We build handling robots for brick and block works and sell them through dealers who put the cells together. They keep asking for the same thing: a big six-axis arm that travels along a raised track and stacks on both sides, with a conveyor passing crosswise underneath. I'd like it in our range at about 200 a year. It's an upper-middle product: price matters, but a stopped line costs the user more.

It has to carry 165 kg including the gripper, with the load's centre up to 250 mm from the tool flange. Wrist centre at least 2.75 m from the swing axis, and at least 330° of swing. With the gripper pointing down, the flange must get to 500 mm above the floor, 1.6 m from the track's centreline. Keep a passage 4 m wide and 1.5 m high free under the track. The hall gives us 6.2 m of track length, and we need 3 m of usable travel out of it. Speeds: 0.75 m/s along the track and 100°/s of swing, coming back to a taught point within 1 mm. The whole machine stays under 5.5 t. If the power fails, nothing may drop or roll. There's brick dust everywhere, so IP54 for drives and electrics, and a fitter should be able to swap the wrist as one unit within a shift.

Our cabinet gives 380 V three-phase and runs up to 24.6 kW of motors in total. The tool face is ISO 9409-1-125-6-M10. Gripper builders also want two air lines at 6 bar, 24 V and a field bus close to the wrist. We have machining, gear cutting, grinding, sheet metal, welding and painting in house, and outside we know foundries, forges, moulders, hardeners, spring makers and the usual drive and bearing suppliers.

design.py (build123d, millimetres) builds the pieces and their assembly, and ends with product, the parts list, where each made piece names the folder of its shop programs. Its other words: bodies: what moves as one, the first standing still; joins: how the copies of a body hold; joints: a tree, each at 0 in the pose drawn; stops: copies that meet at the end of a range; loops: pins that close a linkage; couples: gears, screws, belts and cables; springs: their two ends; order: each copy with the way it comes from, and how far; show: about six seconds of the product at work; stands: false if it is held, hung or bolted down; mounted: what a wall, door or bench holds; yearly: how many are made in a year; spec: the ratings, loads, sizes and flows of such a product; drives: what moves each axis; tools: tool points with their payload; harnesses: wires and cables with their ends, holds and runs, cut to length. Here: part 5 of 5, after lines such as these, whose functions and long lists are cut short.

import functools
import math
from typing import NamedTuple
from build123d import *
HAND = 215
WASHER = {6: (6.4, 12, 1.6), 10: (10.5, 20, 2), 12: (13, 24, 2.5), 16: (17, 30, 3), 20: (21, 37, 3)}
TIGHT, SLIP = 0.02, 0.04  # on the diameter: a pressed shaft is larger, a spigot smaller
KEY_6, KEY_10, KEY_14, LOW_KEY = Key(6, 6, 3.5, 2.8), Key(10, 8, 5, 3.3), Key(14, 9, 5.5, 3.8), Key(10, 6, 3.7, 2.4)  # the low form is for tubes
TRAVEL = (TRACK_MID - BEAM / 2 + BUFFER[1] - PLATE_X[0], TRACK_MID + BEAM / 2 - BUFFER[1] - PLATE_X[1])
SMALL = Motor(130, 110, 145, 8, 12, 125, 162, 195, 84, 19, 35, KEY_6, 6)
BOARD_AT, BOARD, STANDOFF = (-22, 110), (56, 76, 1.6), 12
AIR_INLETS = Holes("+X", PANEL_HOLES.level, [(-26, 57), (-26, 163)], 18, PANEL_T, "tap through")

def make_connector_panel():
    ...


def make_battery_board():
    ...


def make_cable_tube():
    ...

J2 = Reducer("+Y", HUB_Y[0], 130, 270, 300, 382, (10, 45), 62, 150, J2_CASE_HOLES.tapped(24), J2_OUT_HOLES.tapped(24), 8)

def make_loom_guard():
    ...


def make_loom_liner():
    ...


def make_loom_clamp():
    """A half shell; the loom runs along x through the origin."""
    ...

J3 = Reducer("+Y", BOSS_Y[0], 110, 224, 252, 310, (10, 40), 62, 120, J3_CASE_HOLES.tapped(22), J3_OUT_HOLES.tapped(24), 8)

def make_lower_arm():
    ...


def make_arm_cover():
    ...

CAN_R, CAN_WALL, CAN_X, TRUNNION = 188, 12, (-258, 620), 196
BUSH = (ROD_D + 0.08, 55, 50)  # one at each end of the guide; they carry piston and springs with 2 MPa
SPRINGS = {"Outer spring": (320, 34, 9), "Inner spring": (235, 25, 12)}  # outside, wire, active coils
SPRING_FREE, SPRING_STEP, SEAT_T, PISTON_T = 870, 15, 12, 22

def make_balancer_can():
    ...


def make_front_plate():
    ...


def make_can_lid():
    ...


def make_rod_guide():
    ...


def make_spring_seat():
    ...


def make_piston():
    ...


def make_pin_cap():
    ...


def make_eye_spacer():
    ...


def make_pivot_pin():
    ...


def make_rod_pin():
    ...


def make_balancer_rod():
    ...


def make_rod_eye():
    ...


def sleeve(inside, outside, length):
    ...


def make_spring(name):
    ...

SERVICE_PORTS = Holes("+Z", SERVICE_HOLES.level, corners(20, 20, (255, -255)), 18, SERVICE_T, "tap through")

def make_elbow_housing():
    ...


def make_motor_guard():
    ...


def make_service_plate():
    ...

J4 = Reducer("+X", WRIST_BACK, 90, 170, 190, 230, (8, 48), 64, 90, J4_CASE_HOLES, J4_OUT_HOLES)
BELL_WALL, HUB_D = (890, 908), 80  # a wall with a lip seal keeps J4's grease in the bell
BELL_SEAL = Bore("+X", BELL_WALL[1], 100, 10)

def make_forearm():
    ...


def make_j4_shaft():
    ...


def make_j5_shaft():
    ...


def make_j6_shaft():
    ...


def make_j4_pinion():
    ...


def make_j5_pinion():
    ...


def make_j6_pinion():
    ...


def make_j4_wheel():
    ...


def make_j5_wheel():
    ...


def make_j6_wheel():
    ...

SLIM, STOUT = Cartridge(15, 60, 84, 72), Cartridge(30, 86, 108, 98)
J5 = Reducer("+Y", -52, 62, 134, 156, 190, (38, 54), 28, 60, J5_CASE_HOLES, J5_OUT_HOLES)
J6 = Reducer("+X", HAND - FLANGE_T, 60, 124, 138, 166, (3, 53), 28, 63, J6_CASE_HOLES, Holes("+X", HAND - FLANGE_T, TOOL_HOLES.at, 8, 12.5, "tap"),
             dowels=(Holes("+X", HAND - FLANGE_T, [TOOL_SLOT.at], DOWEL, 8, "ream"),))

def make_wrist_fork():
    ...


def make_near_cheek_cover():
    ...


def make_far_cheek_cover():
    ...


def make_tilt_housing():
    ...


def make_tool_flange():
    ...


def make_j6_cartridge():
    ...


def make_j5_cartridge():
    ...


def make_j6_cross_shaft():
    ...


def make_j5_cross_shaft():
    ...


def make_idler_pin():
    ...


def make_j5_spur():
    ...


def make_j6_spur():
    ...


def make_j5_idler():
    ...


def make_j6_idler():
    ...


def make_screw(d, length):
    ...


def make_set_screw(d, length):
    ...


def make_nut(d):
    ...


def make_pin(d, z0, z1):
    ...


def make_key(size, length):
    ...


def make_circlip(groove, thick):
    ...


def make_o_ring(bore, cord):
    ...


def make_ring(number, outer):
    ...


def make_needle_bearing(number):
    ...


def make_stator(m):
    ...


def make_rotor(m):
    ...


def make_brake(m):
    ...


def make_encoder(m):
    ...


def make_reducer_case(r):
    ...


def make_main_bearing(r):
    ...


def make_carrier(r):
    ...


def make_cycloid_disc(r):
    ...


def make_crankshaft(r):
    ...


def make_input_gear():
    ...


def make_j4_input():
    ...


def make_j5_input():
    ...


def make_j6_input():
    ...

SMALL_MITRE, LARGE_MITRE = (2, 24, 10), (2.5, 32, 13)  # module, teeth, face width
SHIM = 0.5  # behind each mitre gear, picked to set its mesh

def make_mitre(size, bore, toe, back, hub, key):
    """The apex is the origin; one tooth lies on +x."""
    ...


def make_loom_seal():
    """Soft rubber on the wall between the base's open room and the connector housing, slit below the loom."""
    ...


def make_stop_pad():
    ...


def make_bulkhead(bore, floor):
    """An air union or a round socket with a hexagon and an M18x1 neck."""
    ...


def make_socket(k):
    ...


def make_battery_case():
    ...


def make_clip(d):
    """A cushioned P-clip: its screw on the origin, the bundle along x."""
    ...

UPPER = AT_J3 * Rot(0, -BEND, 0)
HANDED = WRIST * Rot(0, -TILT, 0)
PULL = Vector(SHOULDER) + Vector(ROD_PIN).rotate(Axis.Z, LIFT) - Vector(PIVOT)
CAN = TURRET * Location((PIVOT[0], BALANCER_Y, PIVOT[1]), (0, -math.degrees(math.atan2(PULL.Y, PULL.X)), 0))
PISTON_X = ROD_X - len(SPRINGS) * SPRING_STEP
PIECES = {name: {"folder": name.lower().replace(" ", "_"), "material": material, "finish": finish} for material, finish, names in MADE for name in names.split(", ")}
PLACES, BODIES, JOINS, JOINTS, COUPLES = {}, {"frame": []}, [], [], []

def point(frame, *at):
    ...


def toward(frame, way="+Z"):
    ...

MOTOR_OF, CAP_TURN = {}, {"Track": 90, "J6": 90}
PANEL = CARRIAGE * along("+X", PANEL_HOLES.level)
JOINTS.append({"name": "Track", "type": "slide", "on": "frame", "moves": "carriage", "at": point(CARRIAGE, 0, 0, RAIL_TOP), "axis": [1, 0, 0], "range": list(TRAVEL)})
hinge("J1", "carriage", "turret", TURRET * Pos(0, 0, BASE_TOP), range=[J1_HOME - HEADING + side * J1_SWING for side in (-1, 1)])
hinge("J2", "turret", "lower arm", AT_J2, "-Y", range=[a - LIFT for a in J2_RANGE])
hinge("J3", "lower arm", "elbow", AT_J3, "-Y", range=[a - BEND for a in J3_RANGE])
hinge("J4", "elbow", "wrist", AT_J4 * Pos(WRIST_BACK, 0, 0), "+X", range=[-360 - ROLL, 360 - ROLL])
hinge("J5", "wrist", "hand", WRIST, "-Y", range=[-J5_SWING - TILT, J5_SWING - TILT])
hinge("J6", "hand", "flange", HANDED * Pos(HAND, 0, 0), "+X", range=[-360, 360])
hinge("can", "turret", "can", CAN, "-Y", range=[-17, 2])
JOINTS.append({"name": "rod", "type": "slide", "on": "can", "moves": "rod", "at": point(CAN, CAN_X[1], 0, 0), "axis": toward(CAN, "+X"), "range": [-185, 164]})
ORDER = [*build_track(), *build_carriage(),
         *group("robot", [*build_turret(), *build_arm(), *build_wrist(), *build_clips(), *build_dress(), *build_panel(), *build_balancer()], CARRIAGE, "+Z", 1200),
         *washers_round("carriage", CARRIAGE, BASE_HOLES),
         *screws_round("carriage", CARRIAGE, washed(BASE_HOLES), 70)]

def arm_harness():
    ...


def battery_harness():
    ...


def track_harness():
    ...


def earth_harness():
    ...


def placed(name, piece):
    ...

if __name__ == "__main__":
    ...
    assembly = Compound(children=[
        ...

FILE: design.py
        *placed("O-ring 200x2", make_o_ring(200, 2)),  # O-ring 200x2
        *placed("O-ring 110x2", make_o_ring(110, 2)),  # O-ring 110x2
        *placed("Screw M16x60", make_screw(16, 60)),  # Screw M16x60
        *placed("Cable tube", make_cable_tube()),  # Cable tube
        *placed("Screw M6x20", make_screw(6, 20)),  # Screw M6x20
        *placed("O-ring 114x2", make_o_ring(114, 2)),  # O-ring 114x2
        *placed("Painted screw M10x12", make_screw(10, 12)),  # Painted screw M10x12
        *placed("J2 reducer case", make_reducer_case(J2)),  # J2 reducer case
        *placed("J2 reducer carrier", make_carrier(J2)),  # J2 reducer carrier
        *placed("J2 main bearing", make_main_bearing(J2)),  # J2 main bearing
        *placed("J2 cycloid disc", make_cycloid_disc(J2)),  # J2 cycloid disc
        *placed("J2 crankshaft", make_crankshaft(J2)),  # J2 crankshaft
        *placed("J3 reducer case", make_reducer_case(J3)),  # J3 reducer case
        *placed("J3 reducer carrier", make_carrier(J3)),  # J3 reducer carrier
        *placed("J3 main bearing", make_main_bearing(J3)),  # J3 main bearing
        *placed("J3 cycloid disc", make_cycloid_disc(J3)),  # J3 cycloid disc
        *placed("J3 crankshaft", make_crankshaft(J3)),  # J3 crankshaft
        *placed("Stop pad", make_stop_pad()),  # Stop pad
        *placed("Lower arm", make_lower_arm()),  # Lower arm
        *placed("O-ring 150x2", make_o_ring(150, 2)),  # O-ring 150x2
        *placed("O-ring 120x2", make_o_ring(120, 2)),  # O-ring 120x2
        *placed("Elbow housing", make_elbow_housing()),  # Elbow housing
        *placed("O-ring 252x2", make_o_ring(252, 2)),  # O-ring 252x2
        *placed("Washer M10", sleeve(*WASHER[10])),  # Washer M10
        *placed("Screw M10x100", make_screw(10, 100)),  # Screw M10x100
        *placed("J3 input gear", make_input_gear()),  # J3 input gear
        *placed("O-ring 300x2", make_o_ring(300, 2)),  # O-ring 300x2
        *placed("Screw M12x120", make_screw(12, 120)),  # Screw M12x120
        *placed("J2 input gear", make_input_gear()),  # J2 input gear
        *placed("Screw M12x65", make_screw(12, 65)),  # Screw M12x65
        *placed("Screw M16x70", make_screw(16, 70)),  # Screw M16x70
        *placed("J6 reducer case", make_reducer_case(J6)),  # J6 reducer case
        *placed("J6 reducer carrier", make_carrier(J6)),  # J6 reducer carrier
        *placed("J6 main bearing", make_main_bearing(J6)),  # J6 main bearing
        *placed("J6 input shaft", make_j6_input()),  # J6 input shaft
        *placed("Bearing 6304 inner", make_ring("6304", outer=False)),  # Bearing 6304 inner
        *placed("Bearing 6304 outer", make_ring("6304", outer=True)),  # Bearing 6304 outer
        *placed("Shim 20", sleeve(20.1, 26, SHIM)),  # Shim 20
        *placed("Key 6x18", make_key(KEY_6, 18)),  # Key 6x18
        *placed("Small mitre gear", make_mitre(SMALL_MITRE, 20, SLIM.toe, SLIM.toe + 25 - SHIM, 27, KEY_6)),  # Small mitre gear
        *placed("Circlip 20", make_circlip(19, 1.2)),  # Circlip 20
        *placed("Dowel 5x14", make_pin(5, 0, 14)),  # Dowel 5x14
        *placed("Tilt housing", make_tilt_housing()),  # Tilt housing
        *placed("Bearing 6012 inner", make_ring("6012", outer=False)),  # Bearing 6012 inner
        *placed("Bearing 6012 outer", make_ring("6012", outer=True)),  # Bearing 6012 outer
        *placed("O-ring 138x1.5", make_o_ring(138, 1.5)),  # O-ring 138x1.5
        *placed("Screw M6x55", make_screw(6, 55)),  # Screw M6x55
        *placed("O-ring 60x1.5", make_o_ring(60, 1.5)),  # O-ring 60x1.5
        *placed("Grease plug", make_set_screw(10, 10)),  # Grease plug
        *placed("Tool flange", make_tool_flange()),  # Tool flange
        *placed("Screw M8x16", make_screw(8, 16)),  # Screw M8x16
        *placed("J6 shaft", make_j6_shaft()),  # J6 shaft
        *placed("J5 shaft", make_j5_shaft()),  # J5 shaft
        *placed("Large tube mitre gear", make_mitre(LARGE_MITRE, 40, STOUT.toe, 72 - SHIM, 52, LOW_KEY)),  # Large tube mitre gear
        *placed("Needle bearing HK2016", make_needle_bearing("HK2016")),  # Needle bearing HK2016
        *placed("Bearing 6308 inner", make_ring("6308", outer=False)),  # Bearing 6308 inner
        *placed("Bearing 6308 outer", make_ring("6308", outer=True)),  # Bearing 6308 outer
        *placed("Shim 40", sleeve(40.1, 50, SHIM)),  # Shim 40
        *placed("Key 10x20", make_key(LOW_KEY, 20)),  # Key 10x20
        *placed("J5 reducer case", make_reducer_case(J5)),  # J5 reducer case
        *placed("J5 reducer carrier", make_carrier(J5)),  # J5 reducer carrier
        *placed("J5 main bearing", make_main_bearing(J5)),  # J5 main bearing
        *placed("J5 input shaft", make_j5_input()),  # J5 input shaft
        *placed("Wrist fork", make_wrist_fork()),  # Wrist fork
        *placed("Screw M10x12", make_screw(10, 12)),  # Screw M10x12
        *placed("O-ring 156x2", make_o_ring(156, 2)),  # O-ring 156x2
        *placed("Screw M8x30", make_screw(8, 30)),  # Screw M8x30
        *placed("Screw M10x55", make_screw(10, 55)),  # Screw M10x55
        *placed("J5 cartridge", make_j5_cartridge()),  # J5 cartridge
        *placed("J5 cross shaft", make_j5_cross_shaft()),  # J5 cross shaft
        *placed("Bearing 6004 inner", make_ring("6004", outer=False)),  # Bearing 6004 inner
        *placed("Bearing 6004 outer", make_ring("6004", outer=True)),  # Bearing 6004 outer
        *placed("Large mitre gear", make_mitre(LARGE_MITRE, 20, STOUT.toe, STOUT.toe + 25 - SHIM, 27, KEY_6)),  # Large mitre gear
        *placed("Screw M5x16", make_screw(5, 16)),  # Screw M5x16
        *placed("J5 spur", make_j5_spur()),  # J5 spur
        *placed("J6 cartridge", make_j6_cartridge()),  # J6 cartridge
        *placed("J6 cross shaft", make_j6_cross_shaft()),  # J6 cross shaft
        *placed("J6 spur", make_j6_spur()),  # J6 spur
        *placed("Far cheek cover", make_far_cheek_cover()),  # Far cheek cover
        *placed("Idler pin", make_idler_pin()),  # Idler pin
        *placed("J5 idler", make_j5_idler()),  # J5 idler
        *placed("Bearing 6202 inner", make_ring("6202", outer=False)),  # Bearing 6202 inner
        *placed("Bearing 6202 outer", make_ring("6202", outer=True)),  # Bearing 6202 outer
        *placed("Circlip 15", make_circlip(14.3, 1)),  # Circlip 15
        *placed("Painted screw M5x16", make_screw(5, 16)),  # Painted screw M5x16
        *placed("Near cheek cover", make_near_cheek_cover()),  # Near cheek cover
        *placed("J6 idler", make_j6_idler()),  # J6 idler
        *placed("J4 reducer case", make_reducer_case(J4)),  # J4 reducer case
        *placed("J4 reducer carrier", make_carrier(J4)),  # J4 reducer carrier
        *placed("J4 main bearing", make_main_bearing(J4)),  # J4 main bearing
        *placed("J4 input hub", make_j4_input()),  # J4 input hub
        *placed("J4 shaft", make_j4_shaft()),  # J4 shaft
        *placed("Needle bearing HK4020", make_needle_bearing("HK4020")),  # Needle bearing HK4020
        *placed("J4 seal", sleeve(HUB_D, BELL_SEAL.d, BELL_SEAL.depth)),  # J4 seal
        *placed("Forearm", make_forearm()),  # Forearm
        *placed("O-ring 90x1.5", make_o_ring(90, 1.5)),  # O-ring 90x1.5
        *placed("O-ring 190x2", make_o_ring(190, 2)),  # O-ring 190x2
        *placed("Screw M8x45", make_screw(8, 45)),  # Screw M8x45
        *placed("J4 wheel", make_j4_wheel()),  # J4 wheel
        *placed("J5 wheel", make_j5_wheel()),  # J5 wheel
        *placed("J6 wheel", make_j6_wheel()),  # J6 wheel
        *placed("Washer M12", sleeve(*WASHER[12])),  # Washer M12
        *placed("Painted screw M12x45", make_screw(12, 45)),  # Painted screw M12x45
        *placed("Wrist motor stator", make_stator(SMALL)),  # Wrist motor stator
        *placed("Wrist motor rotor", make_rotor(SMALL)),  # Wrist motor rotor
        *placed("Wrist motor brake", make_brake(SMALL)),  # Wrist motor brake
        *placed("Wrist motor encoder", make_encoder(SMALL)),  # Wrist motor encoder
        *placed("J4 pinion", make_j4_pinion()),  # J4 pinion
        *placed("J5 pinion", make_j5_pinion()),  # J5 pinion
        *placed("J6 pinion", make_j6_pinion()),  # J6 pinion
        *placed("Service plate", make_service_plate()),  # Service plate
        *placed("Painted screw M6x12", make_screw(6, 12)),  # Painted screw M6x12
        *placed("Tool socket", make_bulkhead(13, 10)),  # Tool socket
        *placed("Air union", make_bulkhead(7, -20)),  # Air union
        *placed("Loom seal", make_loom_seal()),  # Loom seal
        *placed("Cable clip 51", make_clip(51)),  # Cable clip 51
        *placed("Cable clip 44", make_clip(44)),  # Cable clip 44
        *placed("Cable clip 26", make_clip(26)),  # Cable clip 26
        *placed("Cable clip 22", make_clip(22)),  # Cable clip 22
        *placed("Cable clip 28", make_clip(28)),  # Cable clip 28
        *placed("Loom guard", make_loom_guard()),  # Loom guard
        *placed("Loom liner", make_loom_liner()),  # Loom liner
        *placed("Loom clamp", make_loom_clamp()),  # Loom clamp
        *placed("Painted screw M6x100", make_screw(6, 100)),  # Painted screw M6x100
        *placed("Painted screw M8x16", make_screw(8, 16)),  # Painted screw M8x16
        *placed("Painted screw M6x50", make_screw(6, 50)),  # Painted screw M6x50
        *placed("Arm cover", make_arm_cover()),  # Arm cover
        *placed("Painted screw M5x10", make_screw(5, 10)),  # Painted screw M5x10
        *placed("Motor guard", make_motor_guard()),  # Motor guard
        *placed("Standoff", sleeve(3, 4.2, STANDOFF)),  # Standoff
        *placed("Connector panel", make_connector_panel()),  # Connector panel
        *placed("Battery board", make_battery_board()),  # Battery board
        *placed("Screw M3x8", make_screw(3, 8)),  # Screw M3x8
        *placed("Power socket", make_socket(0)),  # Power socket
        *placed("Signal socket", make_socket(1)),  # Signal socket
        *placed("Battery case", make_battery_case()),  # Battery case
        *placed("Screw M4x8", make_screw(4, 8)),  # Screw M4x8
        *placed("Balancer rod", make_balancer_rod()),  # Balancer rod
        *placed("Stud M24x120", make_pin(24, -120, 0)),  # Stud M24x120
        *placed("Piston", make_piston()),  # Piston
        *placed("Nut M24", make_nut(24)),  # Nut M24
        *placed("Rod bush", sleeve(BUSH[0], BUSH[1] + 2 * TIGHT, BUSH[2])),  # Rod bush
        *placed("Balancer can", make_balancer_can()),  # Balancer can
        *placed("Needle bearing NK4020", make_needle_bearing("NK4020")),  # Needle bearing NK4020
        *placed("Outer spring", make_spring("Outer spring")),  # Outer spring
        *placed("Inner spring", make_spring("Inner spring")),  # Inner spring
        *placed("Spring seat", make_spring_seat()),  # Spring seat
        *placed("Front plate", make_front_plate()),  # Front plate
        *placed("Screw M12x50", make_screw(12, 50)),  # Screw M12x50
        *placed("Rod guide", make_rod_guide()),  # Rod guide
        *placed("Stud M24x72", make_pin(24, -72, 0)),  # Stud M24x72
        *placed("Rod eye", make_rod_eye()),  # Rod eye
        *placed("Bearing 22208 inner", make_ring("22208", outer=False)),  # Bearing 22208 inner
        *placed("Bearing 22208 outer", make_ring("22208", outer=True)),  # Bearing 22208 outer
        *placed("Eye spacer", make_eye_spacer()),  # Eye spacer
        *placed("Can lid", make_can_lid()),  # Can lid
        *placed("Pivot pin", make_pivot_pin()),  # Pivot pin
        *placed("Pin cap", make_pin_cap()),  # Pin cap
        *placed("Rod pin", make_rod_pin()),  # Rod pin
        *placed("Washer M20", sleeve(*WASHER[20])),  # Washer M20
        *placed("Screw M20x70", make_screw(20, 70)),  # Screw M20x70
    ])


def drive(joint, rated, peak, speed, **more):
    return {"joint": joint, "by": MOTOR_OF[joint][2][:2], "rated": rated, "peak": peak, "speed": speed, "brake": True, **more}


product = {
    "name": "Shelf-mounted six-axis arm on an elevated track",
    "yearly": 200,
    "pieces": PIECES,
    "bodies": BODIES,
    "joins": JOINS,
    "joints": JOINTS,
    "couples": COUPLES,
    "loops": [{"between": ["rod", "lower arm"], "at": point(CAN, PULL.length, 0, 0), "axis": toward(CAN, "+Y")}],
    "stops": [{"joint": "Track", "at": TRAVEL[0], "between": ["Striker block-1", "Track buffer-3"]}, {"joint": "Track", "at": TRAVEL[1], "between": ["Striker block-4", "Track buffer-1"]}],
    "springs": [{"copy": f"{name}-1", "from": ["rod", point(CAN, PISTON_X + SPRING_STEP * k, 0, 0)], "to": ["can", point(CAN, CAN_X[1] - SEAT_T - SPRING_STEP * k, 0, 0)]} for k, name in enumerate(SPRINGS)],
    # motors of 14.3, 30 and 12 N m; 95% efficiency on the track, 80% through a cycloidal reducer and 98% a mesh
    # with the arm level the springs lift 4,700 N m of J2's 8,200; what is left for its motor stays under the rating over the whole range; its amplifier holds the peak to 12,900
    "drives": [drive("Track", 3200, 8000, 870), drive("J1", 4650, 11000, 115), drive("J2", 6240, 12900, 92), drive("J3", 4550, 11000, 125),
               drive("J4", 980, 2300, 180), drive("J5", 975, 2300, 180, **{"with": "J4"}), drive("J6", 670, 1300, 260, **{"with": "J5"})],
    "tools": [{"on": "Tool flange-1", "at": point(HANDED, HAND, 0, 0), "payload_kg": 165}],
    "harnesses": [arm_harness(), battery_harness(), track_harness(), earth_harness()],
    "order": ORDER,
    "stands": False,
    "mounted": [f"Foot plate-{k}" for k in range(1, 5)],
    "show": [{"move": {"J2": 42, "J3": 8, "J4": 16, "J5": -50}, "seconds": 1.3},
             {"move": {"Track": -1650, "J1": -40, "J6": 90}, "seconds": 2.2},
             {"move": {"J2": -12, "J3": 35, "J5": -23}, "seconds": 1.2},
             {"move": {"J2": 35, "J3": 25, "J4": 100, "J5": 45}, "seconds": 1.1},
             {"move": {"Track": 0, "J1": 0, "J2": 0, "J3": 0, "J4": 0, "J5": 0, "J6": 0}, "seconds": 2.2}],
    # motors, plugs and gear chambers are sealed for IP54; a liquid gasket and the loom's seal close the room behind the connector panel
    "spec": {"grams": 4600000, "volts": 380, "watts": 24600, "ip": 54, "mates": [["Tool flange-1", "PCD 125"]],
             "flows": [{"of": "air", "bar": 6, "bore": 6, "in": point(PANEL, *inlet, 20), "out": point(UPPER, *outlet, SERVICE_PORTS.level + 20)}
                       for inlet, outlet in zip(AIR_INLETS.at, SERVICE_PORTS.at[2:])]},
}
